Subject: New floor-standing PCB depaneling router

We make equipment for electronics assembly lines and sell it through dealers, who install it and look after it. Their customers still break or saw populated panels apart, which cracks solder joints. We want a self-contained router that cuts the tabs between the boards. We expect to build 120 a year.

The panels have 2.5 mm slots and 3 mm tooling holes. Tabs may lie anywhere in a field of 270 x 310 mm, with parts up to 25 mm tall on the boards. Fixture and panel weigh up to 5 kg. The machine must find the printed marks itself, cut within 0.1 mm of them, and make its idle moves at 800 mm/s or more. It takes stock bits, 3.175 mm shank, 38.1 mm long.

It has to pass a 900 mm doorway, be no deeper than 1,200 mm and no taller than 1,850 mm with everything on it, and weigh under 350 kg for upper floors. A standing operator loads it from the front and should not reach over an edge higher than 1,050 mm.

Sites offer 220 V, 50 Hz, single phase, of which we may draw 1,500 W, and air at 0.45 MPa. There is no central dust extraction. Glass-fibre dust must stay in the machine and be emptied without tools. The rooms are static-controlled, at 10 to 35 °C.

Nobody may reach a turning bit. The front guard must stay shut until the bit is still, hold against a 200 N pull at its handle, and stay open by itself. Work to IEC 60204-1 and ISO 14119.

Our shop is what you would find at any machine builder: machining, sheet metal, welding, painting and assembly. Outside suppliers cast, mould, extrude, forge, turn and populate circuit boards for us.

The designer's answer:

## What the cut and the fast moves demand

A 150 W spindle at 60,000 rpm gives 150 / (2π × 1,000) = 0.024 N m, so a 2 mm bit pushes with about 24 N at rated power. The fast moves load the machine more. At 10 m/s² a table of about 8 kg with its 5 kg payload needs 130 N. Accuracy and guarding therefore size the structure, and cutting force does not.

The other load cases are the 200 N pull on the locked guard and an axis that overruns at full speed.

## Which part moves

| Choice | Taken | Rejected, and why |
|---|---|---|
| Front-to-rear motion | Table moves under a fixed bridge, 13 kg | Moving bridge: beam, posts, X drive and head come to about 27 kg |
| Left-to-right motion | Head on the bridge | Table moving both ways: a 430 mm jig plus 290 mm stroke sweeps 720 mm, and the posts stand 580 mm apart |
| Dust | Suction under the jig | Brush hood at the bit: it drags over 25 mm parts |
| Screw lead, X and Y | 20 mm: 1,000 mm/s at 3,000 rpm | 10 mm: 500 mm/s, too slow |

The moving table costs depth. The jig sweeps 402 + 350 = 752 mm, which a 980 mm cabinet holds.

## Three slides and what drives them

| Axis | Stroke | Needed | Available |
|---|---|---|---|
| Y | 350 mm | (13 + 6) kg × 10 m/s² = 190 N | 1.27 N m × 2π × 0.9 / 0.02 m = 359 N |
| X | 290 mm, plus 60 for the camera | (9 + 6) kg × 10 m/s² = 150 N | 359 N |
| Z | 42 mm | 16 kg × 15.2 m/s² + 25 N of weight = 268 N | 0.64 N m × 2π × 0.9 / 0.01 m = 362 N |

The 6 kg is the inertia of screw, rotor and coupling, seen at the nut. X and Y share motor, 16 mm screw, bearing units, bracket and size 15 rails. An angular-contact pair at the motor end takes the thrust, 1,070 N at peak; the far bearing floats. The guide blocks carry tens of newtons each. Z has a brake, because a 12 mm screw with 10 mm lead runs back under the slide's weight.

The posts are 20 mm plates. As free cantilevers, 250 mm up to the beam's middle, the pair gives 3,000 N/mm sideways. Accelerating the 9 kg head bends them 0.03 mm; cutting at 24 N bends them under 0.01 mm.

Posts, risers and the Y motor bracket are dowelled to one 15 mm steel bed, drilled in a single jig, which sets Y square to X. Second dowels sit in slots, so their spacing need not be exact. Nut housings and bearing blocks float on their screws until the ball screw has lined them up.

## Holding boards and catching dust with the same air

The table is the floor of a shallow suction box, with the jig as its lid. The panel covers the jig's windows and leaves only the kerf at its tabs open. I estimate 3.5 kPa under it, still to be tested. A 75 x 50 mm nest then holds its board with 13 N. Side force goes to two pins in each board.

A steel elbow under the table reaches down through a slot in the bed. From there a 50 mm hose follows it in a free half circle of about 220 mm radius. The collector has a filter cartridge, a blower and a drawer held by knurled screws. Bellows cover Y, which lies under the cut. X and Z stand above it and rely on their wipers.

## A window that stays shut, then stays up

The front is a curved acrylic window on two steel ribs, hinged under the roof. Shut, the 180 N gas spring acts on a lever of 1 mm, so the window's weight keeps it down. At 70° the lever is 47 mm: 180 N × 47 mm = 8.5 N m, against about 6.6 N m of weight.

The lock's bolt engages in line with the handle, so a pull does not twist the window. It sees 200 N × 297 / 323 = 184 N. A spring throws its bolt, and the solenoid that withdraws it is fed through a standstill monitor on the spindle's phases.

## Materials and processes at 120 a year

No piece justifies a die or a mould at this volume.

| Pieces | Material | Process and what it asks |
|---|---|---|
| 16 frame tubes, 50 x 50 x 3 | S235 | Sawn, jig-drilled, welded; vent holes |
| Bed | S235, 15 mm ground plate | Laser-cut, jig-drilled |
| Skins, hood, doors, collector shells | DC01, mostly 1.5 mm | Laser-cut, folded or rolled; inside radius of one thickness |
| Window frame, button plate | 304 | Laser-cut or sawn, some rolled; polished |
| Table, beam, posts, brackets, head | 6061-T6 | Milled from plate or sawn blocks |
| Panes | Acrylic, 5 mm | Laser-cut; the front one bent hot |
| Jig | Phenolic laminate, static-dissipative grade | Routed for each panel |
| Jig and gas spring pins | 303 | Turned |

Weldments scatter, so the screws of the hood and the rear covers pass through oversize holes under thick washers. Hinge end play is set with graded washers after painting.

Motors, drives, screws, rails, spindle, camera, ioniser, blower, filter, safety relays, lock, gas spring, computer and chain are bought.

## Leads, air and clean electrics

The electrics stand behind a sealed partition on the right, with a filtered fan blowing in. Leads rise through membrane grommets in the bed and reach the head by a 27-link chain on the beam. The stop button has the drives brake, then cuts their power after 1.5 s. Opening a guard removes torque without switching the mains.

## Building and servicing

1. Weld and paint the cabinet; fit feet and electrics.
2. Build the bed with posts and risers, and lower it onto six shimmed pads.
3. Fit collector, Y axis, table, bellows, jig and hose.
4. Fit beam, X, Z, spindle and camera.
5. Build the hood with its window and lower it on; hang the doors and close the rear.

The blower head lifts out through the front door together with its filter. The bellows' end frames peel off for greasing.

## Check against the brief

| Target | Verdict |
|---|---|
| Field 270 x 310 mm | Met: 290 x 350 mm for bit and camera |
| 25 mm parts | Missed close to the cut: the fixed head clears the board by 30 mm, but within 6 mm of the bit's axis the collet leaves 16 mm. Can taller parts keep out of that strip? 9 mm more reach would halve a stock bit's 18 mm grip |
| 5 kg payload | Met on drive thrust |
| Stock bits | Met: 3.175 mm collet |
| Within 0.1 mm of the marks | To be tested, as is finding them with the head's camera; 2.9 mm pins in 3 mm holes use 0.05 mm |
| 800 mm/s | Met: 1,000 mm/s on X and Y, 800 mm/s on Z. 4,500 rpm would give Z only 750 mm/s, so its motor turns at 4,800 rpm, below its 5,000 rpm peak: 4,800 × 10 / 60 = 800 mm/s. To get there by the middle of its 42 mm stroke it speeds up at 0.8² / 0.042 = 15.2 m/s². The 268 N for that take 268 × 0.01 / (2π × 0.9) = 0.47 N m, and the motor is ordered with 0.6 N m for short times at 4,800 rpm |
| 900 x 1,200 x 1,850 mm | Met: 804 wide, 1,080 deep over handle and air set without the cord, 1,672 high over the monitor |
| 350 kg | To be weighed: estimated 291 kg, over my own 270 kg budget |
| Edge under 1,050 mm | Met: 924 mm |
| 1,500 W | To be tested: blower, spindle drive and electronics take 950 W, leaving 550 W for the axes |
| Air at 0.45 MPa | To be tested: set to the full 0.45 MPa, the regulator would leave nothing for the drop across the filters. It is set to 0.40 MPa, which leaves 0.45 − 0.40 = 0.05 MPa; when the gauge falls below 0.40 MPa, the filter elements are due. Spindle and ioniser are still to be tested at that pressure |
| Dust kept in, emptied without tools | Drawer met; filtration to be tested |
| Static control | Not yet met by the panes; the rest to be tested: antistatic hose, ioniser at the bit, and a jig of static-dissipative laminate, as the plain grade would hold a charge under the boards. The panes are still plain acrylic, which charges too, and need an antistatic grade or coating |
| 10 to 35 °C | To be tested |
| No reach to a turning bit; shut until it is still | To be tested with the circuits |
| 200 N pull | To be tested; I expect about 4 mm of movement, play included |
| Stays open | To be tested: 8.5 against 6.6 N m |
| IEC 60204-1, ISO 14119 | To be assessed |

The strokes of X and Z are kept short so that a full-speed overrun stops between the limit and the urethane ring. On X, stopping 15 kg from 1 m/s at 1,070 N takes 7 mm. A 300 mm stroke would leave 5 mm there; 290 mm leaves 10 mm. Y has the same 10 mm, but its 19 kg take 19 × 1² / (2 × 1,070) = 9 mm, which leaves sensor and drive only 1 ms to respond. Its stroke must come down: 340 mm would leave 15 mm and still cover the field, but isn't in the model yet. Z needs about 5 mm, with 16 kg including its rotor's inertia, 0.8 m/s and 1,080 N. That thrust isn't shown at full speed: the 0.6 N m ordered at 4,800 rpm give 339 N, which alone would take 15 mm. A 50 mm stroke would leave 2 mm. The spindle sits low enough on its slide for 42 mm to do, which leaves 6 mm at each end; at the top the bit still clears 25 mm parts by 11 mm. Before release, either the Z motor must be specified with the braking torque to stop within those 6 mm, or the gap to the rings must grow.

The model below has no remedy yet for tall parts close to the cut. Your answer on whether they can keep out of that strip holds up its release, as do the changes named above to Y, Z and the panes.

design.py (build123d, millimetres) builds the pieces and their assembly, and ends with product, the parts list, where each made piece names the folder of its shop programs. Its other words: bodies: what moves as one, the first standing still; joins: how the copies of a body hold; joints: a tree, each at 0 in the pose drawn; stops: copies that meet at the end of a range; loops: pins that close a linkage; couples: gears, screws, belts and cables; cables: drawn only; order: each copy with the way it comes from, and how far; show: about six seconds of the product at work; along: threaded on before the wire is fixed; slings: cloth or cord fast to two bodies; carries: the load of its use; yearly: how many are made in a year; spec: the ratings, loads, sizes and flows of such a product; drives: what moves each axis; tools: tool points with their payload; unit: two parts of one bought reducer or screw. Part 1 of 5:

FILE: design.py
"""Floor-standing PCB depaneling router: fixed bridge with X and Z, table in Y, suction from below."""

import math
from contextlib import contextmanager

from build123d import *


RIGHT, LEFT, BACK, FRONT, UP, DOWN = (Vector(v) for v in ((1, 0, 0), (-1, 0, 0), (0, 1, 0), (0, -1, 0), (0, 0, 1), (0, 0, -1)))
CUT = Mode.SUBTRACT
BOTH = (-1, 1)

# Metric screws
PITCH = {3: 0.5, 4: 0.7, 5: 0.8, 6: 1, 8: 1.25, 10: 1.5, 16: 2}
CLEAR = {3: 3.4, 4: 4.5, 5: 5.5, 6: 6.6, 8: 9, 10: 11}
COUNTERBORE = {3: 6.5, 4: 8, 5: 9.5, 6: 11, 8: 14}
CAP_HEAD = {3: 5.5, 4: 7, 5: 8.5, 6: 10, 8: 13, 10: 16}
HEX_KEY = {3: 2.5, 4: 3, 5: 4, 6: 5, 8: 6, 10: 8}
CLINCH_HOLE, STUD_HOLE, RIVET_NUT_HOLE = 5.4, 4, 9
LEAD_IN, WASHER_T = 0.5, 0.8
RELIEF = 1.5  # of a turned thread, in pitches
FLOAT = {4: 8, 6: 11}  # holes under large washers, which take up the scatter of a weldment
FLOAT_WASHER_T = {4: 1.5, 6: 3}
SUNK_HEAD = 11.2  # ISO 10642 M5
DOWEL_SLOT, DOWEL_SOCKET = 2, 16  # how much longer a dowel's slot is than wide, and the depth of a blind one

# Cabinet
WIDTH, DEPTH, HEIGHT = 800, 980, 1300
SIDE = WIDTH / 2
BOTTOM, SEAM = 80, 770
SKIN, SHEET, PLATE = 1.5, 2, 3
BRUSHED_EDGE = 0.3  # radius on the cut edges of the outer panels; they are drawn square
GAP = 2
FRONT_RETURN, SEAM_GAP = 80, 1
REAR_RETURN = 130
DOOR_W, DOOR_H, DOOR_Z = 720, 626, 423
FLAP_W, FLAP_H, FLAP_Y, FLAP_Z = 764, 132, 526, 658
PANEL_Y, PANEL_Z = (407, FLAP_Y + FLAP_W / 2), (137, FLAP_Z - FLAP_H / 2 - GAP)
PIVOT_IN, PIVOT_DEEP, PIVOT_HOLE, PIVOT_WASHER, LUG_T, RIB_T = 10, 9, 6.3, 2, 6, 6
PIVOT_PLAY, PIVOT_SHOULDER, WINDOW_SHOULDER = 0.5, 6, 12  # the shoulders have room for washers up to 4 thick
PIVOT_GAPS = ((-1, PIVOT_WASHER), (1, PIVOT_WASHER + PIVOT_PLAY))  # side and gap
DOOR_OPEN, FLAP_OPEN = 90, 90
STIFFENER_L, STIFFENER_W, STIFFENER_H, STIFFENER_R, ROOF_STIFFENER_Y = 660, 30, 15, 3, 740
STAY_EYE, STAY_PIN, STAY_W, STAY_LUG_T, STAY_BLOCK_D, STAY_BLOCK_H = Vector(-230, 15), Vector(-170, 45), 18, 8, 25, 20
FLAP_EYE, FLAP_PIN = Vector(SIDE - STAY_EYE.Y, 692), Vector(348, 664)  # x and z
FRICTION_T, WAVE_T = 1.6, 0.5
DOOR_SWITCH_AT, DOOR_MAGNET_X, SWITCH_PAD_W = (316, 25, 580), 298, 28
LATCH_W, LATCH_H, LATCH_CAM, LATCH_EARS = 33, 76, 18, 92
DOOR_LATCH, FLAP_LATCH = (302, 371), (550, 690)
KEEPER_DEPTH, KEEPER_W, CAM_PLAY = 30, 11, 0.5
FAN_Y, FAN_Z, FAN_HOLE, FAN_PITCH = 300, 218, 116, 105  # 120 mm fan
FAN_T, FAN_FILTER_T = 25, 5
SHELF_SCREWS_Y, SHELF_SCREW_Z = (218, 572, 716), 546
SHELF_Y, SHELF_TOP = (180, 760), 562
PARTITION_X, PARTITION_LIP, TONGUE_H = 90, 25, 25
STRIP_W, STRIP_T, STRIP_GAP = 15, 6, 4  # sponge strip, squeezed by a third
REAR_SCREWS = [(s * 282, z) for s in BOTH for z in (125, 425, 725)]
GLAND_AT, AIR_HOLE_AT, AIR_SET_AT, AIR_SET_PITCH = (312, 215), (-312, 640), (-345, 560), 40
FOOT_Y = (135, DEPTH - 135)

# Frame
TUBE, TUBE_WALL, TUBE_R, INSET = 50, 3, 5, 20
FRAME_LOW, FRAME_TOP = BOTTOM + SHEET, SEAM - SHEET
LEG_X, LEG_Y = SIDE - INSET - TUBE / 2, (INSET + TUBE / 2, DEPTH - INSET - TUBE / 2)
BAY_W, BAY_D = WIDTH - 2 * (INSET + TUBE), DEPTH - 2 * (INSET + TUBE)
BEARER_X, BEARER_TOP = 270, FRAME_TOP - TUBE
PAD_W, PAD_L, BED_PAD_T, FOOT_PAD_T, SHIM = 36, 60, 12, 16, 1
BED_BOLTS = [(s * BEARER_X, y) for s in BOTH for y in (120, DEPTH / 2, DEPTH - 120)]
HOOD_BOLT_X, HOOD_BOLT_Y = 365, (170, DEPTH / 2, DEPTH - 170)
VENT = 5.5

# Hood. A station is the distance along its skin from where the front begins to curve.
HOOD_R = 355
CURVE_Z, CURVE_END = HEIGHT - HOOD_R, HOOD_R * math.pi / 2
HOOD_FLANGE = 45
HOOD_REAR_SCREWS = [(s * 375, z) for s in BOTH for z in (810, 1030, 1250)]
LIGHT_W, LIGHT_H, LIGHT_Y, LIGHT_Z = 505, 178, 487, 1054
PANE_T, PANE_LAP, PANE_HOLE = 5, 20, 5.5
PANE_STUDS = [(a * 140, b * (LIGHT_H + PANE_LAP) / 2) for a in BOTH for b in BOTH] + [(a * (LIGHT_W + PANE_LAP) / 2, 0) for a in BOTH]
POD_AT, POD_SLOPE, POD_DEPTH, POD_RIM, POD_STATIONS = (301, 68, 1166), 60, 45, 3, (143, 328.5)
BUTTON_PLATE_W, BUTTON_PLATE_H, BUTTON_HOLE = 98, 174, 22.3  # IEC 60947-5-1, 22 mm
STOP_AT = (0, 42)
BUTTONS = {"Amber": (-24, -16), "Green": (24, -16), "Red": (-24, -66), "Blue": (24, -66)}
COVER_AT, COVER_PITCH = (131, 1135), 84
RECESS_X, RECESS_Z, RECESS_W, RECESS_H, RECESS_DEPTH, ISOLATOR_PITCH = 330, 959, 97, 78, 35, 48
ISOLATOR_DEPTH, ISOLATOR_GLANDS, ISOLATOR_GLAND_L = 80, [(s * 14, -30, -58) for s in BOTH], 18
TOWER_AT, TOWER_PITCH, TOWER_D, TOWER_STEM, TOWER_TIER = (356, 936), 54, 56, 143, 57
ROOF_HOLE_AT, LAMP_AT, LAMP_PITCH = (-140, 850), (-75, 640), 420
MONITOR_AT, MONITOR_TURN, MONITOR_TILT, MONITOR_W, MONITOR_H, MONITOR_RISE = (-158, 690), 24, 10, 505, 312, 215
CHIN_W, CHIN_DROP, MENU_KEYS, POWER_KEY, KEY_RISE = 160, 5, (166, 182, 198, 214), 234, 10
KEYBOARD_AT, MOUSE_AT = (-168, 525), (-72, 422)

# Window
WINDOW_X, WINDOW_W, SILL, LINTEL = -75, 570, 905, 375
WINDOW_SET, STILE, RAIL_TOP, TAIL = 5, 16, 995, 25
PANE_BACK = WINDOW_SET + SKIN + PANE_T
WINDOW_STUDS_X, HEAD_RAIL, HEAD_RAIL_W = (-240, 0, 240), LINTEL + 14, 20
HANDLE_Z, HANDLE_SPAN, HANDLE_OUT, HANDLE_D, HANDLE_R = 932, 140, 37, 8, 12
WINDOW_PIVOT, STRUT_TOP, STRUT_FOOT, WINDOW_OPEN = (355, 18), (306, 32), (108, 27), 70  # station and depth
EYE_W, EYE_OFF, SILL_TOP, RIB_DEPTH, BUMPER = 6, 6, 924, 22, 3
STOP_REACH, STOP_D, BOSS_D = 70, 20, 21
PIN_FLATS, SHORT_PIN, LONG_PIN = 14, (6, RIB_T, EYE_OFF), (8, 18, EYE_OFF + RIB_T + PIVOT_WASHER + PIVOT_PLAY)  # thread, stud, collar
CROSS_BAR_H, CROSS_BAR_T, MAGNET_SPACER = 10, 8, 8
CROSS_BAR_Z, SILL_STEP = SILL + GAP + CROSS_BAR_H / 2, WINDOW_SET + SKIN + CROSS_BAR_T + BUMPER
SILL_L, SILL_LIP_L = WINDOW_W + 60, WINDOW_W - 40
LOCK_L, LOCK_W, LOCK_H, LOCK_HOLES, LOCK_PAD_T = 56, 36, 28, (42, 25), 8
NOTCH_W, NOTCH_H, LOCK_PAD_EAR = 14, 26, 30  # the way of the lock's tongue, under the middle of the handle
LOCK_X, LOCK_Y, LOCK_Z = WINDOW_X + (NOTCH_W + LOCK_L) / 2, SILL_STEP + SKIN + LOCK_PAD_T, SILL_TOP - LOCK_W / 2
BOLT_Y, BOLT_D, BOLT_HOLE, BOLT_THROW = LOCK_Y + LOCK_H / 2, 8, 12, 12

SWITCH_X, SWITCH_PITCH, MAGNET_Z, HANDLE_THREAD = 190, 22, 935, 12
SLOPE = Vector(0, math.cos(math.radians(POD_SLOPE)), math.sin(math.radians(POD_SLOPE)))

STROKE_X, STROKE_Y, STROKE_Z, CAMERA_OFFSET = 290, 350, 42, 60
HEAD_X, TABLE_SHIFT = -120, 72.5

# Screw axis shared by X and Y: x runs toward the motor from mid-stroke, z up from the base
SCREW_H, RAIL_SEAT, SHOULDER = 35, 40, 3
RAIL_W, BLOCK_H, BLOCK_HOLES, RAIL_PITCH = 15, 28, 26, 60  # size 15 profile rail, ISO 12090-1
DECK_H = RAIL_SEAT + BLOCK_H
SUPPORT_W, SUPPORT_H, SUPPORT_BOLTS, SUPPORT_LUG = 60, 25, 46, 32.5  # BK12, BF12
SPACER_T = SCREW_H - SUPPORT_H
FLOATING_AT, FIXED_AT, COUPLING_AT, MOTOR_AT, MOTOR_WALL = -240, 242.5, 286, 317, 16
FIXED_BOLTS = [(FIXED_AT + x, s * SUPPORT_BOLTS / 2) for x in (-6.5, 6.5) for s in BOTH]
FLOATING_BOLTS = [(FLOATING_AT, s * SUPPORT_BOLTS / 2) for s in BOTH]
BRACKET_BOLTS, BRACKET_DOWELS = [(COUPLING_AT - 4, s * SUPPORT_BOLTS / 2) for s in BOTH], (234, 290)
MOTOR_W, MOTOR_PILOT, MOTOR_HOLES, MOTOR_FLANGE = 60, 50, 70 / math.sqrt(2), 8  # 60 mm servo flange
MOTOR_L, BRAKE_MOTOR_L = 91, 100
NUT_D, NUT_HOLES, NUT_FLANGE, HOUSING_L, HOUSING_W, HOUSING_HOLES = 28, 38 / math.sqrt(2), 10, 40, 52, (24, 40)  # DIN 69051 nut
SLIDE_T, PLATE_THREAD = 12, 8.2
SENSOR_REACH, SENSOR_SCREW, SENSOR_ADJUST, SENSOR_PITCH, FLAG_W, FLAG_HOLES = 44, 12, 4, 38, 20, 10
SENSOR_LEAD, Z_SENSOR_LEAD = FLAG_W / 2 + 5, FLAG_W / 2 + 3  # the limits trip between the stroke's end and the buffer

# Bed and table
BED_T, BED_R, BED_LOW = 15, 3, BEARER_TOP + BED_PAD_T + SHIM
BED_TOP = BED_LOW + BED_T
TABLE_X, SPINDLE_Y = WINDOW_X, 440
Y_RAIL_L, Y_RAIL_HOLES, Y_GAUGE, Y_BLOCKS, RISER_W, RISER_BOLTS = 620, 11, 290, 180, 30, (-270, -90, 90, 270)
RISER_DOWELS = (-210, 210)
Y_SENSORS = (-STROKE_Y / 2 - SENSOR_LEAD, -STROKE_Y / 2 - SENSOR_LEAD + SENSOR_PITCH, STROKE_Y / 2 + SENSOR_LEAD)
TABLE_W, TABLE_L, WALL_T, WALL_H = 340, 390, 12, 16
LONG_WALL_SCREWS, SHORT_WALL_SCREWS, THUMB_PITCH = (-170, -50, 50, 170), (-120, 0, 120), 280
JIG_DOWEL, JIG_DOWEL_L, JIG_DOWEL_PROUD, JIG_DOWEL_HOLE = 60, 26, 3, 6.1  # both right of the middle, so the jig fits one way only
JIG_DOWELS = [(JIG_DOWEL, s * (TABLE_L - WALL_T) / 2) for s in BOTH]
JIG_W, JIG_L, JIG_T, GRIP_PITCH, GRIP_SIZE = 430, TABLE_L + 12, 10, 380, (24, 100)
TAB_WINDOW, FRAME_WINDOW, FRAME_WINDOW_PITCH, NEST, NEST_DEPTH = (16, 6), (6, 120), 209, (75, 50), 5
PIN_D, PIN_TIP, PIN_H, TOOLING_HOLE = 5, 2.9, 3, 3
BOARD_W, BOARD_L, BOARD_T, ROUT, TAB_W, TAB_PITCH, PANEL_W, PANEL_L = 95, 70, 1.6, 2.5, 3, 30, 220, 170
SLOT_X, SLOT_Y = BOARD_W + ROUT, BOARD_L + ROUT
BOARDS = [(a * SLOT_X / 2, b * SLOT_Y / 2) for a in BOTH for b in BOTH]
TABS = [(s * SLOT_X / 2 + a * TAB_PITCH, b * SLOT_Y) for b in (-1, 0, 1) for s in BOTH for a in (-1, 0, 1)]
PANEL_PINS = [(x + s * 42.5, y + s * 30) for x, y in BOARDS for s in BOTH] + [(s * 104, -s * 79) for s in BOTH]  # two a board, two in the frame
BELLOWS_ENDS, BELLOWS_W, BELLOWS_SKIRT, FOLDS, FOLD_H, CLOTH = (12, 916), 336, 26, 14, 20, 1
BELLOWS_TOP = BED_TOP + DECK_H + 4
HOSE_D, HOSE_WALL, PORT_X, PORT_HOLES, ELBOW_DROP, ELBOW_RUN = 50, 2, 80, (46, 66), 120, 70
HOSE_SLACK = 20  # straight hose behind the table's cuff; the loop keeps a radius over 3 diameters through the stroke
BED_GROMMETS, BED_GROMMET_D = ((215, 130), (215, 850), (140, 850)), 50

# Bridge
BEAM_FLOOR_Y, BEAM_Z, BEAM_H, BEAM_WEB = 620, 996, 130, 20
POST_X, POST_T, POST_L, POST_FLAT, POST_HEEL = (-310, 290), 20, 170, 50, 230
POST_Y, POST_H = BEAM_FLOOR_Y + BEAM_WEB, BEAM_Z + BEAM_H / 2 - BED_TOP
POST_BOLTS, POST_DOWELS, DOWEL_DEPTH, BEAM_BOLTS = (20, 85, 150), (50, 120), 10, (-48, -20, 20, 48)
X_MID, X_TRAVEL = TABLE_X + CAMERA_OFFSET / 2, STROKE_X + CAMERA_OFFSET
BEAM_ENDS = (POST_X[0] - POST_T / 2 - X_MID, POST_X[1] + POST_T / 2 - X_MID)
X_RAIL_L, X_RAIL_HOLES, X_GAUGE, X_BLOCKS, TROUGH = 520, 9, 100, 66, 70
X_FLAG = -33
X_SENSORS = (X_FLAG - X_TRAVEL / 2 - SENSOR_LEAD, X_FLAG - X_TRAVEL / 2 - SENSOR_LEAD + SENSOR_PITCH, X_FLAG + X_TRAVEL / 2 + SENSOR_LEAD)
CHAIN_Y, CHAIN_W, CHAIN_H, CHAIN_WALL, CHAIN_LINK, CHAIN_PIN, CHAIN_HOLES, CHAIN_SCREW = 680, 76, 20, 2, 25, 6, 30, 8
LINK_BEND, LYING_LINKS, ROLLING_LINKS, DOWN_LINKS, END_LINKS = 36, 12, 13, 6, 2  # DOWN_LINKS of the rolling ones lie on the tray
CHAIN_AXIS, CHAIN_RISE = CHAIN_H / 2 + 1, CHAIN_LINK / math.tan(math.radians(LINK_BEND / 2))
TRAY_X, TRAY_SCREW_Y, TRAY_SCREWS, ARM_X, ARM_HOLES = (-280, 250), 631, (-200, 0, 200), (-5, 45), 26

# Head: x to the right of the spindle, y up from the X screw, z forward from the X blocks
CARRIAGE_W, CARRIAGE_Y = 124, (-106, 75)  # its stop plate passes 30 above the board
Z_STOP_T, Z_STOP_SCREWS, Z_STOP_RING = 6, (96, 22), (13, 22, 6)  # the nut meets the ring 9 past the stroke
Z_BUFFER_D, Z_BUFFER_T = 24, 5  # the ring under the flange unit, met 9 past the stroke too
Z_SCREW, Z_SEAT, Z_SHOULDER = SLIDE_T + MOTOR_W / 2, 62, 2
Z_RAIL_W, Z_BLOCK_H, Z_BLOCK_HOLES, Z_RAIL_PITCH = 12, 13, 20, 25  # size 12 miniature rail, ISO 12090-2
Z_RAIL_L, Z_RAIL_HOLES, Z_RAIL_Y, Z_GAUGE, Z_BLOCKS = 160, 6, -26, 108, (-25, 22)
MOUNT_LOW, MOUNT_H, MOUNT_BOLTS, MOUNT_WINDOW = 24, 75, [(s * 24, y) for s in BOTH for y in (30, 52)], 30
MOUNT_DOWELS, KEY_HOLE, SMALL_DOWEL_IN = (33, 60), 9, 8
FLANGE_UNIT_D, FLANGE_UNIT_HOLES = 34, 42 / math.sqrt(2)  # FK10
Z_NUT_D, Z_NUT_L, Z_NUT_HOLES, Z_NUT_FLANGE = 24, 48.5, 32 / math.sqrt(2), 10  # SFS1210 nut
Z_HOUSING_Y, Z_HOUSING_L, Z_HOUSING_HOLES = -25, 28, (32, 14)
SLIDE_BACK = Z_SEAT + Z_BLOCK_H
SLIDE_FACE = SLIDE_BACK + SLIDE_T
SLIDE_W, SLIDE_Y = 144, (-48, 45)
SPINDLE_OUT = BEAM_FLOOR_Y - DECK_H - SPINDLE_Y
SPINDLE_D, CLAMP_Y, CLAMP_W, CLAMP_H, CLAMP_NOSE, CLAMP_SLIT, CLAMP_HOLES, PINCH_AT, PINCH_PITCH = 36, 8, 56, 40, 34, 2, (42, 24), 26, 20
BIT_TIP, BIT_L, BIT_SHANK = -106, 38.1, 3.175  # 1/8 inch router bit
CAMERA_W, CAMERA_Y, CAMERA_HOLES, BAR_W, BAR_PAD, BAR_Y, BAR_DEPTH, BAR_SCREWS = 29, 108.5, 20, 16, 7, (33, 130), 40, (71, 96, 121)
BAR_X = -CAMERA_OFFSET - CAMERA_W / 2 - BAR_PAD - BAR_W / 2
Z_FLAG = -1.5
Z_SENSORS = (Z_FLAG + Z_SENSOR_LEAD, Z_FLAG + Z_SENSOR_LEAD - SENSOR_PITCH, Z_FLAG - STROKE_Z - Z_SENSOR_LEAD)

# Dust collector
COLLECTOR_AT, MOUNT_PITCH, RUBBER_H = (-140, 270), (310, 240), 30
BIN, BIN_H, MOUTH_W, MOUTH_H, DRAWER_SCREWS, INLET_H = 280, 130, 250, 62, 300, 92
DRUM_D, DRUM_H, FILTER_L, RING_D, RING_T, LID_CIRCLE = 250, 130, 130, 300, 5, 280
SEAL_T, SEAL_GAP = 3, 2  # foam, squeezed by a third
BLOWER_HOLES, INLET_X, INLET_L, CUFF_D, CUFF_L = 116, -50, 50, 56, 30

# Electrics: x along the plate toward the rear, y up
GEAR_AT, GEAR_W, GEAR_H, GEAR_PITCH, GEAR_SPACER = (490, 332), 720, 380, (690, 350), 20
PARTITION_HOLES, FRONT_WALL_HOLE = ((140, 620), (875, 640), (105, 330)), (290, 236)
DRIVES_X, DRIVE_Y, DRIVE_HOLES, INVERTER_X = (-20, 40, 100), 85, 164, 180
FILTER_AT, FILTER_PITCH, VALVES_AT, VALVES_PITCH = (262, 85), 100, (320, 85), 70
IO_AT, IO_W, IO_H, IO_HOLES = (-200, 90), 200, 110, (190, 100)
INPUT_PLUGS, OUTPUT_PLUGS, SUPPLY_PLUG, CARD_PLUG = [(x, 44) for x in (-66, -24, 24, 66)], [(x, -44) for x in (-60, 40)], (80, -44), (0, -12)
IO_LIFT = 10 - SHEET
HEADER_TOP = IO_LIFT + BOARD_T + 9
DUCT_Y, DUCT_L, DUCT_SCREWS = -40, 640, (-280, 0, 280)
DIN_AT, DIN_L, DIN_SCREWS = (95, -125), 470, (-225, 225)
EARTH_AT, EARTH_PITCH, BED_EARTH, EARTH_THREAD = (-220, -125), 130, (215, 200), 9
COMPUTER_AT, COMPUTER_PITCH = (240, 520), (140, 256)


# ---------------------------------------------------------------- features


def facing(at, way=UP, across=None):
    """A place whose z points along way, and whose x along across."""
    return Location(Plane(origin=at, z_dir=way, x_dir=across))


def spot(place, x=0, y=0, z=0):
    return (place * Pos(x, y, z)).position


def aim(place, way=UP):
    return spot(place, *way) - place.position


def span(size, middle=0):
    return middle - size / 2, middle + size / 2


def four(dx, dy, z=0, x=0, y=0):
    return [(x + a * dx / 2, y + b * dy / 2, z) for a in BOTH for b in BOTH]


def row(count, pitch, middle=0):
    return [middle + (k - (count - 1) / 2) * pitch for k in range(count)]


def block(x, y, z, mode=Mode.ADD):
    with Locations((sum(x) / 2, sum(y) / 2, sum(z) / 2)):
        Box(abs(x[1] - x[0]), abs(y[1] - y[0]), abs(z[1] - z[0]), mode=mode)


def rods(points, way, d, length, mode=Mode.ADD):
    with Locations(*[facing(p, way) for p in points]):
        Cylinder(d / 2, length, align=(Align.CENTER, Align.CENTER, Align.MIN), mode=mode)


def disc(d, z0, z1, mode=Mode.ADD):
    rods([(0, 0, z0)], UP, d, z1 - z0, mode)


def holes(points, way, d, depth):
    rods(points, way, d, depth, CUT)


def tapped(points, way, m, depth):
    """Blind threads, drilled three pitches deeper."""
    holes(points, way, m, depth)
    holes(points, way, round(m - PITCH[m], 1), depth + 3 * PITCH[m])


def counterbored(points, way, m, depth, sink):
    holes(points, way, CLEAR[m], depth)
    holes(points, way, COUNTERBORE[m], sink)


def seat(at, way, d, depth):
    """A bore with a lead-in chamfer."""
    holes([at], way, d, depth)
    with Locations(facing(at, way)):
        Cone(d / 2 + LEAD_IN, d / 2, LEAD_IN, align=(Align.CENTER, Align.CENTER, Align.MIN), mode=CUT)


def dowel_slot(at, way, d, depth, along=RIGHT):
    """Takes the second dowel of a pair: free along the line of the two, and close across it."""
    with BuildSketch(Plane(at, along, way)) as outline:
        SlotCenterToCenter(DOWEL_SLOT, d)
    extrude(outline.sketch, depth, mode=CUT)


def slab(w, h, r, z0, z1, at=(0, 0), mode=Mode.ADD, plane=Plane.XY):
    """A rectangle with round corners, extruded."""
    with BuildSketch(plane.offset(z0)) as outline:
        with Locations(at):
            RectangleRounded(w, h, r)
    extrude(outline.sketch, z1 - z0, mode=mode)


def hexagon(flats, z0, z1, mode=Mode.ADD):
    with BuildSketch(Plane.XY.offset(z0)) as outline:
        RegularPolygon(flats / 2, 6, major_radius=False)
    extrude(outline.sketch, z1 - z0, mode=mode)


def turned(*profile):
    """A profile of radius and height, revolved about z."""
    with BuildSketch(Plane.XZ) as half:
        Polygon(*profile, align=None)
    revolve(half.sketch, Axis.Z)


def folded(plane, path, t, length):
    """A section of square bends with an inside radius of one thickness. The sheet lies left of the path."""
    path = [Vector(p) for p in path]
    left = [UP.cross(b - a).normalized() for a, b in zip(path, path[1:])]
    shifts = [left[0], *(a + b for a, b in zip(left, left[1:])), left[-1]]
    other = [p + s * t for p, s in zip(path, shifts)]
    with BuildSketch(plane) as section:
        Polygon(*path, *other[::-1], align=None)
        for k in range(1, len(path) - 1):
            radii = (2 * t, t) if left[k - 1].cross(left[k]).Z > 0 else (t, 2 * t)
            for corner, radius in zip((path[k], other[k]), radii):
                fillet(section.vertices().sort_by_distance(corner)[0], radius)
    extrude(section.sketch, length, dir=plane.z_dir)


def flange(middle, inward, way, length, leg, t):
    """A flange bent along way from a sheet that lies inward of the outer corner at middle."""
    along = inward.cross(way)
    folded(Plane(Vector(middle) - along * length / 2, inward, along), [(0, leg), (0, 0), (3 * t, 0)], t, length)


def tray(w, h, depth, t, walls=(LEFT, RIGHT, FRONT, BACK)):
    """A face on z = 0 with walls bent down from it."""
    # Its corners are welded shut and dressed; they are drawn open
    ends = [size / 2 - 2 * t * (way in walls) for size, way in ((w, LEFT), (w, RIGHT), (h, FRONT), (h, BACK))]
    block((-ends[0], ends[1]), (-ends[2], ends[3]), (-t, 0))
    for way in walls:
        if way.X:
            flange((way.X * w / 2, (ends[3] - ends[2]) / 2, 0), -way, DOWN, ends[2] + ends[3] - t, depth, t)
        else:
            flange(((ends[1] - ends[0]) / 2, way.Y * h / 2, 0), -way, DOWN, ends[0] + ends[1] - t, depth, t)


def skin(station, depth=0, x=0):
    """The point at a station of the hood, so deep under its outer face."""
    lean, radius = min(max(station, 0), CURVE_END) / HOOD_R, HOOD_R - depth
    return Vector(x, HOOD_R - radius * math.cos(lean) + max(station - CURVE_END, 0), CURVE_Z + radius * math.sin(lean) + min(station, 0))


def inward(station):
    return skin(station, 1) - skin(station)


def skin_line(start, end, depth, x):
    stations = [start, *(s for s in (0, CURVE_END) if start < s < end), end]
    edges = []
    for a, b in zip(stations, stations[1:]):
        first, middle, last = (skin(s, depth, x) for s in (a, (a + b) / 2, b))
        straight = ((first + last) / 2 - middle).length < 1e-6
        edges.append(Edge.make_line(first, last) if straight else Edge.make_three_point_arc(first, middle, last))
    return edges


def band(stations, depths, x, mode=Mode.ADD, at=Location()):
    """A strip that follows the hood between two stations, two depths and two values of x."""
    sides = [edge for depth in depths for edge in skin_line(*stations, depth, x[0])]
    ends = [Edge.make_line(*(skin(s, depth, x[0]) for depth in depths)) for s in stations]
    add(at * Solid.extrude(Face(Wire(sides + ends)), RIGHT * (x[1] - x[0])), mode=mode)


# ---------------------------------------------------------------- frame


def frame_tube(length):
    """Square tube along z, with a vent for welding."""
    slab(TUBE, TUBE, TUBE_R, *span(length))
    slab(TUBE - 2 * TUBE_WALL, TUBE - 2 * TUBE_WALL, TUBE_R - TUBE_WALL, *span(length), mode=CUT)
    holes([(TUBE / 2, 0, 0)], LEFT, VENT, TUBE_WALL)


def make_leg():
    with BuildPart() as p:
        frame_tube(FRAME_TOP - FRAME_LOW)
    return p.part


def make_cross_tube():
    with BuildPart() as p:
        frame_tube(BAY_W)
    return p.part


def make_floor_tube():
    with BuildPart() as p:
        frame_tube(BAY_W)
        for x in span(MOUNT_PITCH[0], COLLECTOR_AT[0]):
            seat((0, TUBE / 2, x), FRONT, RIVET_NUT_HOLE, TUBE_WALL)
    return p.part


def make_lower_side_tube():
    with BuildPart() as p:
        frame_tube(BAY_D)
        holes([(0, -TUBE / 2, y - DEPTH / 2) for y in FOOT_Y], BACK, 18, TUBE_WALL)
    return p.part


def make_upper_side_tube():
    with BuildPart() as p:
        frame_tube(BAY_D)
        for y in HOOD_BOLT_Y:
            seat((LEG_X - HOOD_BOLT_X, TUBE / 2, y - DEPTH / 2), FRONT, RIVET_NUT_HOLE, TUBE_WALL)
    return p.part


def make_bearer():
    with BuildPart() as p:
        frame_tube(DEPTH - 2 * INSET)
        holes([(-TUBE / 2, 0, y - DEPTH / 2) for x, y in BED_BOLTS if x > 0], RIGHT, 13, TUBE_WALL)
    return p.part


def make_bed_pad():
    with BuildPart() as p:
        slab(PAD_W, PAD_L, 4, 0, BED_PAD_T)
        disc(10, 0, BED_PAD_T, CUT)
    return p.part


def make_foot_pad():
    with BuildPart() as p:
        slab(PAD_W, PAD_L, 4, 0, FOOT_PAD_T)
        disc(16, 0, FOOT_PAD_T, CUT)
    return p.part


def make_pivot_lug():
    with BuildPart() as p:
        slab(30, INSET - SKIN, 2, 0, LUG_T, at=(0, (INSET + SKIN) / 2 - PIVOT_DEEP))
        disc(5, 0, LUG_T, CUT)
    return p.part


def make_flap_post():
    """Carries a pivot of the flap, and stiffens the skin beside its openings."""
    with BuildPart() as p:
        block((-INSET, -SKIN), span(LUG_T), (FRAME_LOW, FRAME_TOP))
        holes([(-PIVOT_DEEP, -LUG_T / 2, FLAP_Z - FLAP_H / 2 + PIVOT_IN)], BACK, 5, LUG_T)
    return p.part


def make_stiffener():
    with BuildPart() as p:
        slab(STIFFENER_W, STIFFENER_H, STIFFENER_R, *span(STIFFENER_L))
        slab(STIFFENER_W - 2 * SKIN, STIFFENER_H - 2 * SKIN, STIFFENER_R - SKIN, *span(STIFFENER_L), mode=CUT)
    return p.part


def make_stay_lug():
    with BuildPart() as p:
        slab(30, 2 * (STAY_EYE.Y - SKIN), 2, -STAY_LUG_T, 0)
        disc(5, -STAY_LUG_T, 0, CUT)
    return p.part


def make_stay_block():
    with BuildPart() as p:
        disc(STAY_BLOCK_D, -STAY_BLOCK_H, 0)
        tapped([(0, 0, 0)], DOWN, 5, PLATE_THREAD)
    return p.part


def slotted_stay(hinge, eye, pin, opening, t):
    """Its slot ends on the frame's pin when the leaf is open."""
    shut, far = ((hinge + (eye - hinge).rotate(Axis.Z, -angle) - pin).length for angle in (0, opening))
    near, far = round(shut - 2), round(far - 0.1, 1)
    with BuildSketch() as outline:
        SlotCenterPoint((far / 2 + 1, 0), (0, 0), STAY_W)
        SlotCenterPoint(((near + far) / 2, 0), (far, 0), PIVOT_HOLE, mode=CUT)
        Circle(PIVOT_HOLE / 2, mode=CUT)
    extrude(outline.sketch, t)


def make_door_stay():
    with BuildPart() as p:
        slotted_stay(Vector(PIVOT_IN - DOOR_W / 2, PIVOT_DEEP), STAY_EYE, STAY_PIN, DOOR_OPEN, PLATE)
    return p.part


def make_flap_stay():
    with BuildPart() as p:
        slotted_stay(Vector(SIDE - PIVOT_DEEP, FLAP_Z - FLAP_H / 2 + PIVOT_IN), FLAP_EYE, FLAP_PIN, FLAP_OPEN, SHEET)
    return p.part


def make_switch_pad():
    with BuildPart() as p:
        slab(SWITCH_PITCH + 18, SWITCH_PAD_W, 2, -LUG_T, 0)
        holes([(x, 0, 0) for x in span(SWITCH_PITCH)], DOWN, 4, LUG_T)
    return p.part


def make_bellows_bracket():
    width = BELLOWS_W + 2 * FOLD_H
    with BuildPart() as p:
        folded(Plane.YZ.offset(-width / 2), [(0, BELLOWS_TOP + FOLD_H - SEAM), (0, 0), (25, 0)], SHEET, width)
    return p.part


def make_keeper():
    with BuildPart() as p:
        with BuildSketch() as outline:
            Rectangle(KEEPER_W, 40, align=(Align.MIN, Align.CENTER))
            chamfer(outline.vertices().group_by(Axis.X)[-1], 5)
        extrude(amount=PLATE)
    return p.part


# ---------------------------------------------------------------- cabinet


def earth_hole(piece):
    """The hole for a sheet's earth stud"""
    at = PLACES[piece][0].inverse() * EARTH_STUDS[piece]
    holes([at.position], aim(at), STUD_HOLE, SKIN)


def make_floor():
    with BuildPart() as p:
        slab(WIDTH - 2 * SKIN, DEPTH - 2 * SKIN, 3, 0, SHEET)
        for x, y, _ in four(2 * LEG_X, FOOT_Y[1] - FOOT_Y[0]):
            slab(PAD_W + 20, PAD_L + 20, 8, 0, SHEET, at=(x, y), mode=CUT)
    return p.part


def make_deck():
    with BuildPart() as p:
        slab(WIDTH - 2 * SKIN, DEPTH - 2 * SKIN, 3, 0, SHEET)
        slab(BAY_W, BAY_D, 3, 0, SHEET, mode=CUT)
        holes([(s * HOOD_BOLT_X, y - DEPTH / 2, 0) for s in BOTH for y in HOOD_BOLT_Y], UP, FLOAT[6], SHEET)
    return p.part


def make_front_skin():
    with BuildPart() as p:
        folded(Plane.XY.offset(BOTTOM), [(-SIDE, FRONT_RETURN), (-SIDE, 0), (SIDE, 0), (SIDE, FRONT_RETURN)], SKIN, SEAM - BOTTOM)
        slab(DOOR_W + 2 * GAP, DOOR_H + 2 * GAP, 2, -SKIN, 0, at=(0, DOOR_Z), mode=CUT, plane=Plane.XZ)
    return p.part


def side_skin(side):
    path = [(side * SIDE, FRONT_RETURN + SEAM_GAP), (side * SIDE, DEPTH), (side * (SIDE - REAR_RETURN), DEPTH)]
    folded(Plane.XY.offset(BOTTOM), path[::side], SKIN, SEAM - BOTTOM)
    holes([(x, DEPTH, z) for x, z in REAR_SCREWS if x * side > 0], FRONT, CLINCH_HOLE, SKIN)


def make_right_skin():
    with BuildPart() as p:
        side_skin(1)
        for y, z in ((span(FLAP_W, FLAP_Y), span(FLAP_H, FLAP_Z)), (PANEL_Y, (PANEL_Z[0], FLAP_Z))):
            slab(y[1] - y[0] + 2 * GAP, z[1] - z[0] + 2 * GAP, 3, SIDE - SKIN, SIDE, at=(sum(y) / 2, sum(z) / 2), mode=CUT, plane=Plane.YZ)
        holes([(SIDE, FAN_Y, FAN_Z)], LEFT, FAN_HOLE, SKIN)
        holes([(SIDE, y, z) for y, z, _ in four(FAN_PITCH, FAN_PITCH, 0, FAN_Y, FAN_Z)], LEFT, CLEAR[4], SKIN)
        holes([(SIDE, SHELF_SCREWS_Y[0], SHELF_SCREW_Z)], LEFT, CLEAR[4], SKIN)
        holes([(GLAND_AT[0], DEPTH, GLAND_AT[1])], FRONT, 20.4, SKIN)  # M20 gland
    return p.part


def make_left_skin():
    with BuildPart() as p:
        side_skin(-1)
        holes([(AIR_HOLE_AT[0], DEPTH, AIR_HOLE_AT[1])], FRONT, 16, SKIN)
        holes([(x, DEPTH, AIR_SET_AT[1]) for x in span(AIR_SET_PITCH, AIR_SET_AT[0])], FRONT, CLINCH_HOLE, SKIN)
    return p.part


def make_partition():
    """Walls the electrics off from the door, the blower and the dust"""
    front, rear, top = INSET + TUBE, DEPTH - STRIP_GAP, BED_LOW - STRIP_GAP
    wall = (0, BAY_W / 2 - PARTITION_X)
    with BuildPart() as p:
        folded(Plane.XY.offset(FRAME_LOW), [(PARTITION_LIP, rear), (0, rear), (0, front), (wall[1], front)], SKIN, FRAME_TOP - FRAME_LOW)
        block(wall, (0, LEG_Y[1]), (top, FRAME_TOP), CUT)
        block(wall, span(TUBE + 2, LEG_Y[1]), (BEARER_TOP - 1, FRAME_TOP), CUT)
        block(span(TUBE + 2, BEARER_X - PARTITION_X), (front, front + SKIN), (BEARER_TOP - TUBE - 1, top), CUT)
        for y in (*span(MOUNT_PITCH[1], COLLECTOR_AT[1]), LEG_Y[1]):
            block(wall, span(TUBE + 2, y), (FRAME_LOW, FRAME_LOW + TUBE + 1), CUT)
        holes([(0, y, z) for y, z, _ in four(*GEAR_PITCH, 0, *GEAR_AT)], RIGHT, STUD_HOLE, SKIN)
        holes([(0, y, z) for y, z in PARTITION_HOLES], RIGHT, 16, SKIN)
        holes([(FRONT_WALL_HOLE[0] - PARTITION_X, front, FRONT_WALL_HOLE[1])], BACK, 16, SKIN)
        earth_hole("Partition")
    return p.part


def make_shelf():
    inner, outer = PARTITION_X + SKIN, SIDE - SKIN
    with BuildPart() as p:
        folded(Plane.XZ.offset(-SHELF_Y[1]), [(outer, -28), (outer, 0), (inner, 0), (inner, -28)], SHEET, SHELF_Y[1] - SHELF_Y[0])
        holes([(outer, y, SHELF_SCREW_Z - SHELF_TOP) for y in SHELF_SCREWS_Y], LEFT, CLINCH_HOLE, SHEET)
        holes(four(*COMPUTER_PITCH, 0, *COMPUTER_AT), DOWN, CLINCH_HOLE, SHEET)
    return p.part


def latch_cutout(x, y, upright):
    w, h = (LATCH_W, LATCH_H) if upright else (LATCH_H, LATCH_W)
    slab(w + 0.6, h + 0.6, 2, -SKIN, 0, at=(x, y), mode=CUT)
    holes([(x + e * (not upright), y + e * upright, 0) for e in span(LATCH_EARS)], DOWN, STUD_HOLE, SKIN)


def make_door():
    with BuildPart() as p:
        tray(DOOR_W, DOOR_H, INSET, SKIN, (RIGHT, FRONT, BACK))
        fillet(p.edges().filter_by(Axis.Y).group_by(Axis.Z)[0].group_by(Axis.X)[0], PIVOT_IN + 2)
        holes([(PIVOT_IN - DOOR_W / 2, -DOOR_H / 2, -PIVOT_DEEP)], BACK, PIVOT_HOLE, DOOR_H)
        earth_hole("Door")
        latch_cutout(DOOR_LATCH[0], DOOR_LATCH[1] - DOOR_Z, True)
    return p.part


def make_flap():
    with BuildPart() as p:
        tray(FLAP_W, FLAP_H, INSET, SKIN, (LEFT, RIGHT, BACK))
        fillet(p.edges().filter_by(Axis.X).group_by(Axis.Z)[0].group_by(Axis.Y)[0], PIVOT_IN + 2)
        holes([(-FLAP_W / 2, PIVOT_IN - FLAP_H / 2, -PIVOT_DEEP)], RIGHT, PIVOT_HOLE, FLAP_W)
        earth_hole("Flap")
        latch_cutout(FLAP_LATCH[0] - FLAP_Y, FLAP_LATCH[1] - FLAP_Z, False)
    return p.part


def make_side_panel():
    with BuildPart() as p:
        slab(PANEL_Y[1] - PANEL_Y[0], PANEL_Z[1] - PANEL_Z[0], 2, -SKIN, 0, at=(sum(PANEL_Y) / 2, sum(PANEL_Z) / 2))
        holes([(y, SHELF_SCREW_Z, 0) for y in SHELF_SCREWS_Y[1:]], DOWN, CLEAR[4], SKIN)
    return p.part


def make_panel_tongue():
    """Stiffens the side panel and hooks behind the skin"""
    with BuildPart() as p:
        folded(Plane.YZ.offset(-220), [(TONGUE_H, -24), (TONGUE_H, 0), (-10, 0)], SKIN, 440)
        earth_hole("Panel tongue")
    return p.part


def make_rear_panel():
    middle = (BOTTOM + SEAM) / 2
    with BuildPart() as p:
        with BuildSketch():
            RectangleRounded(2 * (SIDE - REAR_RETURN) + 46, SEAM - BOTTOM - 2 * GAP, 4)
            with Locations((-190, -130), (190, 130)):
                with GridLocations(0, 16, 1, 12):
                    SlotOverall(120, 6, mode=CUT)
        extrude(amount=SKIN)
        holes([(x, z - middle, 0) for x, z in REAR_SCREWS], UP, FLOAT[4], SKIN)
        earth_hole("Rear panel")
    return p.part


# ---------------------------------------------------------------- hood

ROOF_END = CURVE_END + DEPTH - HOOD_R - 2 * SKIN


def make_hood_shell():
    through = (-1, SKIN + 1)
    with BuildPart() as p:
        band((SEAM + SEAM_GAP - CURVE_Z, ROOF_END), (0, SKIN), span(WIDTH - 2 * SKIN))
        flange((0, DEPTH, HEIGHT), FRONT, DOWN, WIDTH - 2 * HOOD_FLANGE - 1, 30, SKIN)
        band((SILL - CURVE_Z, LINTEL), through, span(WINDOW_W + 2 * GAP, WINDOW_X), CUT)
        band(POD_STATIONS, through, span(BUTTON_PLATE_W + 2 * POD_RIM + 0.2, POD_AT[0]), CUT)  # dressed to the pod before welding
        band(span(RECESS_H, RECESS_Z - CURVE_Z), through, span(RECESS_W, RECESS_X), CUT)
        holes(four(TOWER_PITCH, TOWER_PITCH, HEIGHT, *TOWER_AT), DOWN, CLINCH_HOLE, SKIN)
        holes([(*TOWER_AT, HEIGHT)], DOWN, 16, SKIN)
        holes([(*ROOF_HOLE_AT, HEIGHT)], DOWN, 40, SKIN)
        holes([(x, LAMP_AT[1], HEIGHT) for x in span(LAMP_PITCH, LAMP_AT[0])], DOWN, STUD_HOLE, SKIN)
    return p.part


def cheek():
    """The right cheek, its outer face on x = 0."""
    low = SEAM + 2 * SKIN
    corners = [skin(ROOF_END), Vector(0, DEPTH - 2 * SKIN, low), Vector(0, 0, low)]
    outline = skin_line(low - CURVE_Z, ROOF_END, 0, 0) + [Edge.make_line(a, b) for a, b in zip(corners, corners[1:])]
    extrude(Face(Wire(outline)), SKIN, dir=LEFT)
    flange((0, DEPTH / 2, SEAM), UP, LEFT, DEPTH - 8, HOOD_FLANGE, SKIN)
    flange((0, DEPTH, (SEAM + HEIGHT) / 2), FRONT, LEFT, HEIGHT - SEAM - 8, HOOD_FLANGE, SKIN)
    slab(LIGHT_W, LIGHT_H, 4, -SKIN, 0, at=(LIGHT_Y, LIGHT_Z), mode=CUT, plane=Plane.YZ)
    holes([(0, LIGHT_Y + y, LIGHT_Z + z) for y, z in PANE_STUDS], LEFT, STUD_HOLE, SKIN)
    holes([(HOOD_BOLT_X - SIDE, y, SEAM) for y in HOOD_BOLT_Y], UP, FLOAT[6], SKIN)
    holes([(x - SIDE, DEPTH, z) for x, z in HOOD_REAR_SCREWS if x > 0], FRONT, CLINCH_HOLE, SKIN)


def make_right_cheek():
    with BuildPart() as p:
        cheek()
        holes([Vector(0, *COVER_AT) + SLOPE * s for s in row(3, COVER_PITCH)], LEFT, CLEAR[4], SKIN)
        earth_hole("Right cheek")
    return p.part


def make_left_cheek():
    with BuildPart() as p:
        cheek()
        mirror(about=Plane.YZ, mode=Mode.REPLACE)
    return p.part


def make_hood_back():
    with BuildPart() as p:
        slab(WIDTH - 20, HEIGHT - SEAM - 12, 4, 0, SKIN, at=(0, (SEAM + HEIGHT) / 2 - 5 - LIGHT_Z))
        slab(LIGHT_W, LIGHT_H, 4, 0, SKIN, mode=CUT)
        holes([(x, y, 0) for x, y in PANE_STUDS], UP, STUD_HOLE, SKIN)
        holes([(x, z - LIGHT_Z, 0) for x, z in HOOD_REAR_SCREWS], UP, FLOAT[4], SKIN)
        earth_hole("Hood back")
    return p.part


def make_flat_pane():
    with BuildPart() as p:
        slab(LIGHT_W + 2 * PANE_LAP, LIGHT_H + 2 * PANE_LAP, PANE_LAP, 0, PANE_T)
        holes([(x, y, 0) for x, y in PANE_STUDS], UP, PANE_HOLE, PANE_T)
    return p.part


def button_holes(z):
    holes([(x, y, z) for x, y in (STOP_AT, *BUTTONS.values())], DOWN, BUTTON_HOLE, SKIN)


def make_button_pod():
    with BuildPart() as p:
        tray(BUTTON_PLATE_W + 2 * POD_RIM, BUTTON_PLATE_H + 2 * POD_RIM, POD_DEPTH, SKIN)
        button_holes(0)
    return p.part


def make_button_plate():
    with BuildPart() as p:
        slab(BUTTON_PLATE_W, BUTTON_PLATE_H, 2, 0, SKIN)
        button_holes(SKIN)
    return p.part


def make_button_cover():
    """Shields the contacts behind the buttons"""
    length = 2 * COVER_PITCH + 30
    with BuildPart() as p:
        folded(Plane.YZ.offset(-length / 2), [(-14, 150), (-14, 0), (12, 0)], SKIN, length)
        holes([(x, 0, 0) for x in row(3, COVER_PITCH)], UP, CLINCH_HOLE, SKIN)
    return p.part


RECESS = facing((RECESS_X, SKIN + RECESS_DEPTH, RECESS_Z), BACK, LEFT)


def make_isolator_box():
    with BuildPart() as p:
        tray(RECESS_W + 2 * SKIN, RECESS_H + 2 * SKIN, RECESS_DEPTH, SKIN)
        band(span(2 * RECESS_H, RECESS_Z - CURVE_Z), (-10, SKIN), span(2 * RECESS_W, RECESS_X), CUT, RECESS.inverse())
        disc(12, -SKIN, 0, CUT)
        holes(four(ISOLATOR_PITCH, ISOLATOR_PITCH), DOWN, CLEAR[4], SKIN)
    return p.part


def make_sill():
    """Spans the opening and carries the window's pads, switch and lock. Its lip is cut away for the tongue and the ribs"""
    step = SILL_STEP
    with BuildPart() as p:
        folded(Plane.YZ.offset(-SILL_L / 2), [(step, SILL_TOP), (step, SILL - 4), (SKIN, SILL - 4), (SKIN, SILL - 28)], SKIN, SILL_L)
        for x, width in ((0, NOTCH_W), *((end, SILL_L - SILL_LIP_L) for end in span(SILL_L))):
            slab(width, 4 * SKIN, 1, SILL - 28, SILL_TOP, at=(x, step), mode=CUT)
        holes([(x, step, SILL_TOP - 7) for x in span(SWITCH_PITCH, SWITCH_X)], BACK, STUD_HOLE, SKIN)
    return p.part


def swung(point, angle=WINDOW_OPEN):
    """Where a point of the window lies when that is open."""
    pivot = skin(*WINDOW_PIVOT)
    return pivot + (point - pivot).rotate(Axis.X, -angle)


WINDOW_STOP = swung(skin(WINDOW_PIVOT[0] + STOP_REACH, RIB_DEPTH + STOP_D / 2))
HINGE_HOLES = [skin(*WINDOW_PIVOT), WINDOW_STOP]


def make_pivot_plate():
    """Carries the window's left pivot"""
    with BuildPart() as p:
        band((WINDOW_PIVOT[0] - 30, CURVE_END), (SKIN, WINDOW_PIVOT[1] + 8), (0, LUG_T))
        holes(HINGE_HOLES[:1], RIGHT, 5, LUG_T)
    return p.part


def make_hinge_plate():
    """Carries the right pivot, the gas spring and the buffer that the spring holds the window against"""
    root = skin(WINDOW_PIVOT[0], 30)
    with BuildPart() as p:
        band((STRUT_TOP[0] - 16, WINDOW_PIVOT[0] + 18), (SKIN, STRUT_TOP[1] + 14), (0, LUG_T))
        band((WINDOW_PIVOT[0], CURVE_END), (SKIN, 24), (0, LUG_T))  # spreads the load of the stop along the roof
        with BuildSketch(Plane.YZ):
            SlotCenterPoint(*(Plane.YZ.to_local_coords(at) for at in ((root + WINDOW_STOP) / 2, WINDOW_STOP)), STOP_D + 4)
        extrude(amount=LUG_T)
        holes(HINGE_HOLES, RIGHT, 5, LUG_T)
        holes([skin(*STRUT_TOP)], RIGHT, CLEAR[LONG_PIN[0]], LUG_T)
    return p.part


def make_lock_pad():
    """Carries the guard lock, and bridges the notch in the sill's lip"""
    beside = NOTCH_W + LOCK_PAD_EAR
    with BuildPart() as p:
        slab(LOCK_L + beside, LOCK_W, 2, -LOCK_PAD_T, 0, at=(-beside / 2, 0))
        slab(NOTCH_W, 2 * NOTCH_H, LOCK_PAD_T / 2, -LOCK_PAD_T, 0, at=(WINDOW_X - LOCK_X, -LOCK_W / 2), mode=CUT)
        holes(four(*LOCK_HOLES), DOWN, 4, LOCK_PAD_T)
    return p.part


def window_holes(stud, handle):
    holes([(x, 0, MAGNET_Z) for x in WINDOW_STUDS_X + span(SWITCH_PITCH, SWITCH_X)], BACK, stud, PANE_BACK)
    holes([(x, 0, HANDLE_Z) for x in span(HANDLE_SPAN)], BACK, handle, PANE_BACK)


def make_window_rail():
    with BuildPart() as p:
        band((SILL + GAP - CURVE_Z, RAIL_TOP - CURVE_Z), (WINDOW_SET, WINDOW_SET + SKIN), span(WINDOW_W - 2 * STILE))
        window_holes(STUD_HOLE, CLEAR[4])
    return p.part


def make_window_stile():
    with BuildPart() as p:
        band((SILL + GAP - CURVE_Z, LINTEL + TAIL), (WINDOW_SET, WINDOW_SET + SKIN), span(STILE))
    return p.part

def make_window_head():
    """The top rail, which lies under the hood's edge"""
    with BuildPart() as p:
        block(span(WINDOW_W - 2 * STILE), span(HEAD_RAIL_W), (0, SKIN))
        holes([(x, 0, 0) for x in WINDOW_STUDS_X], UP, CLEAR[4], SKIN)
    return p.part


def make_window_bar():
    """Takes the pull of the handle to the ribs and the lock's tongue"""
    with BuildPart() as p:
        block(span(CROSS_BAR_H), span(CROSS_BAR_T), span(WINDOW_W - 2 * RIB_T))
    return p.part


def make_lock_tongue():
    """Its eye takes the bolt of the guard lock in line with the handle, so a pull doesn't twist the window"""
    reach, rise = BOLT_Y - WINDOW_SET - SKIN - CROSS_BAR_T, CROSS_BAR_Z - LOCK_Z
    with BuildPart() as p:
        with BuildSketch():
            Circle(rise + CROSS_BAR_H / 2)
            with Locations((-reach / 2, rise)):
                Rectangle(reach, CROSS_BAR_H)
            Circle(BOLT_HOLE / 2, mode=CUT)
        extrude(amount=RIB_T / 2, both=True)
    return p.part


def make_curved_pane():
    with BuildPart() as p:
        band((SILL + 2 * GAP + CROSS_BAR_H - CURVE_Z, LINTEL + TAIL), (PANE_BACK - PANE_T, PANE_BACK), span(WINDOW_W - 2 * RIB_T - 6))
        window_holes(PANE_HOLE, 11)
        holes([skin(HEAD_RAIL, 0, x) for x in WINDOW_STUDS_X], inward(HEAD_RAIL), PANE_HOLE, PANE_BACK + 1)
    return p.part


def make_window_rib():
    """Its tail meets the stop."""
    eyes = ((skin(*WINDOW_PIVOT), PIVOT_HOLE), (skin(*STRUT_FOOT), SHORT_PIN[0]))
    with BuildPart() as p:
        band((SILL + GAP - CURVE_Z, WINDOW_PIVOT[0] + STOP_REACH + 8), (WINDOW_SET + SKIN, RIB_DEPTH), (0, RIB_T))
        for at, d in eyes:
            rods([at], RIGHT, BOSS_D, RIB_T)
            holes([at], RIGHT, d, RIB_T)
    return p.part


def make_handle():
    left, right = span(HANDLE_SPAN)
    with BuildPart() as p:
        with BuildLine():
            FilletPolyline((left, 0, 0), (left, 0, HANDLE_OUT), (right, 0, HANDLE_OUT), (right, 0, 0), radius=HANDLE_R)
        with BuildSketch():
            with Locations((left, 0)):
                Circle(HANDLE_D / 2)
        sweep()
        tapped([(left, 0, 0), (right, 0, 0)], UP, 4, HANDLE_THREAD)
    return p.part


def strut_pin_profile(m, stud, collar):
    """Stud with its relief, collar, journal for the gas spring's eye, groove for a DIN 6799 clip."""
    relief, groove, rim = RELIEF * PITCH[m], collar + EYE_W + 0.3, 0.6 * PIN_FLATS
    neck = round((m - relief) / 2, 1)
    return [(0, -stud), (neck, -stud), (m / 2, m / 2 - neck - stud), (m / 2, -relief), (neck, -relief), (neck, 0), (rim, 0), (rim, collar), (3, collar),
            (3, groove), (2.5, groove), (2.5, groove + 0.75), (3, groove + 0.75), (3, groove + 2.2), (2.5, groove + 2.7), (0, groove + 2.7)]


def hexagon_pin(sizes):
    profile = strut_pin_profile(*sizes)
    turned(*profile)
    hexagon(PIN_FLATS, profile[0][1], profile[-1][1], Mode.INTERSECT)


def make_short_strut_pin():
    with BuildPart() as p:
        hexagon_pin(SHORT_PIN)
    return p.part


def make_long_strut_pin():
    with BuildPart() as p:
        hexagon_pin(LONG_PIN)
    return p.part


# ---------------------------------------------------------------- bed and table


def on_bed(along, across):
    """A place of the Y axis on the bed's top face."""
    return TABLE_X + across, SPINDLE_Y + along - DEPTH / 2, BED_T


def bed_dowels():
    """Bridge, risers and motor bracket are all pinned in one jig, which sets Y square to X."""
    return ([(x, POST_Y + y - DEPTH / 2, BED_T) for x in POST_X for y in POST_DOWELS]
            + [on_bed(u, v) for u in RISER_DOWELS for v in span(Y_GAUGE)] + [on_bed(u, 0) for u in BRACKET_DOWELS])


def make_bed():
    with BuildPart() as p:
        with BuildSketch():
            RectangleRounded(BAY_W - 2 * STRIP_GAP, BAY_D - 2 * STRIP_GAP, BED_R)
            with Locations(on_bed(0, PORT_X)[:2]):
                SlotCenterToCenter(STROKE_Y + 30, HOSE_D + 12, rotation=90, mode=CUT)
            with Locations(*[(x, y - DEPTH / 2) for x, y in BED_GROMMETS]):
                Circle(BED_GROMMET_D / 2, mode=CUT)
        extrude(amount=BED_T)
        holes([(x, y - DEPTH / 2, BED_T) for x, y in BED_BOLTS], DOWN, CLEAR[10], BED_T)
        holes([on_bed(u, v) for u in RISER_BOLTS for v in span(Y_GAUGE)], DOWN, CLEAR[6], BED_T)
        holes([on_bed(u, v) for u, v in FIXED_BOLTS + FLOATING_BOLTS + BRACKET_BOLTS], DOWN, 6, BED_T)
        holes([(x, POST_Y + y - DEPTH / 2, BED_T) for x in POST_X for y in POST_BOLTS], DOWN, CLEAR[8], BED_T)
        holes(bed_dowels(), DOWN, 8, DOWEL_DEPTH + 1)
        tapped([(BED_EARTH[0], BED_EARTH[1] - DEPTH / 2, BED_T)], DOWN, 4, EARTH_THREAD)
    return p.part


def make_riser():
    with BuildPart() as p:
        block(span(Y_RAIL_L), span(RISER_W), (0, RAIL_SEAT + SHOULDER))
        block(span(Y_RAIL_L), (-RAIL_W / 2, RISER_W / 2), (RAIL_SEAT, RAIL_SEAT + SHOULDER), CUT)
        tapped([(x, 0, RAIL_SEAT) for x in row(Y_RAIL_HOLES, RAIL_PITCH)], DOWN, 4, 9)
        tapped([(x, 0, 0) for x in RISER_BOLTS], UP, 6, 13)
        holes([(RISER_DOWELS[0], 0, 0)], UP, 8, RAIL_SEAT)
        dowel_slot((RISER_DOWELS[1], 0, 0), UP, 8, DOWEL_SOCKET)
        tapped([(x, RISER_W / 2, DECK_H + SLIDE_T / 2 - SENSOR_REACH - SENSOR_SCREW) for x in Y_SENSORS], FRONT, 3, 6)
    return p.part


def make_motor_bracket():
    with BuildPart() as p:
        block((FIXED_AT - 16.5, MOTOR_AT), span(MOTOR_W), (0, SPACER_T))
        block((MOTOR_AT - MOTOR_WALL, MOTOR_AT), span(MOTOR_W), (0, SCREW_H + MOTOR_W / 2))
        seat((MOTOR_AT, 0, SCREW_H), LEFT, MOTOR_PILOT, 4)
        holes([(MOTOR_AT, 0, SCREW_H)], LEFT, 36, MOTOR_WALL)
        tapped([(MOTOR_AT, y, z) for y, z, _ in four(MOTOR_HOLES, MOTOR_HOLES, y=SCREW_H)], LEFT, 5, 10)
        holes([(x, y, 0) for x, y in FIXED_BOLTS + BRACKET_BOLTS], UP, CLEAR[6], SPACER_T)
        holes([(BRACKET_DOWELS[0], 0, 0)], UP, 8, SPACER_T)
        dowel_slot((BRACKET_DOWELS[1], 0, 0), UP, 8, SPACER_T)
    return p.part


def make_support_spacer():
    with BuildPart() as p:
        block(span(20), span(SUPPORT_W), (0, SPACER_T))
        holes([(0, y, 0) for y in span(SUPPORT_BOLTS)], UP, CLEAR[6], SPACER_T)
    return p.part


def make_nut_housing():
    with BuildPart() as p:
        block(span(HOUSING_L), span(HOUSING_W), (-20, DECK_H - SCREW_H))
        seat((-HOUSING_L / 2, 0, 0), RIGHT, NUT_D, HOUSING_L)
        tapped([(-HOUSING_L / 2, y, z) for y, z, _ in four(NUT_HOLES, NUT_HOLES)], RIGHT, 5, 12)
        tapped(four(*HOUSING_HOLES, DECK_H - SCREW_H), DOWN, 5, 12)
    return p.part


def block_holes(along, gauge, z):
    return [hole for x, y, _ in four(along, gauge) for hole in four(BLOCK_HOLES, BLOCK_HOLES, z, x, y)]


def wall_screws(z):
    return ([(x, y, z) for x in span(TABLE_W - WALL_T) for y in LONG_WALL_SCREWS]
            + [(x, y, z) for y in span(TABLE_L - WALL_T) for x in SHORT_WALL_SCREWS])
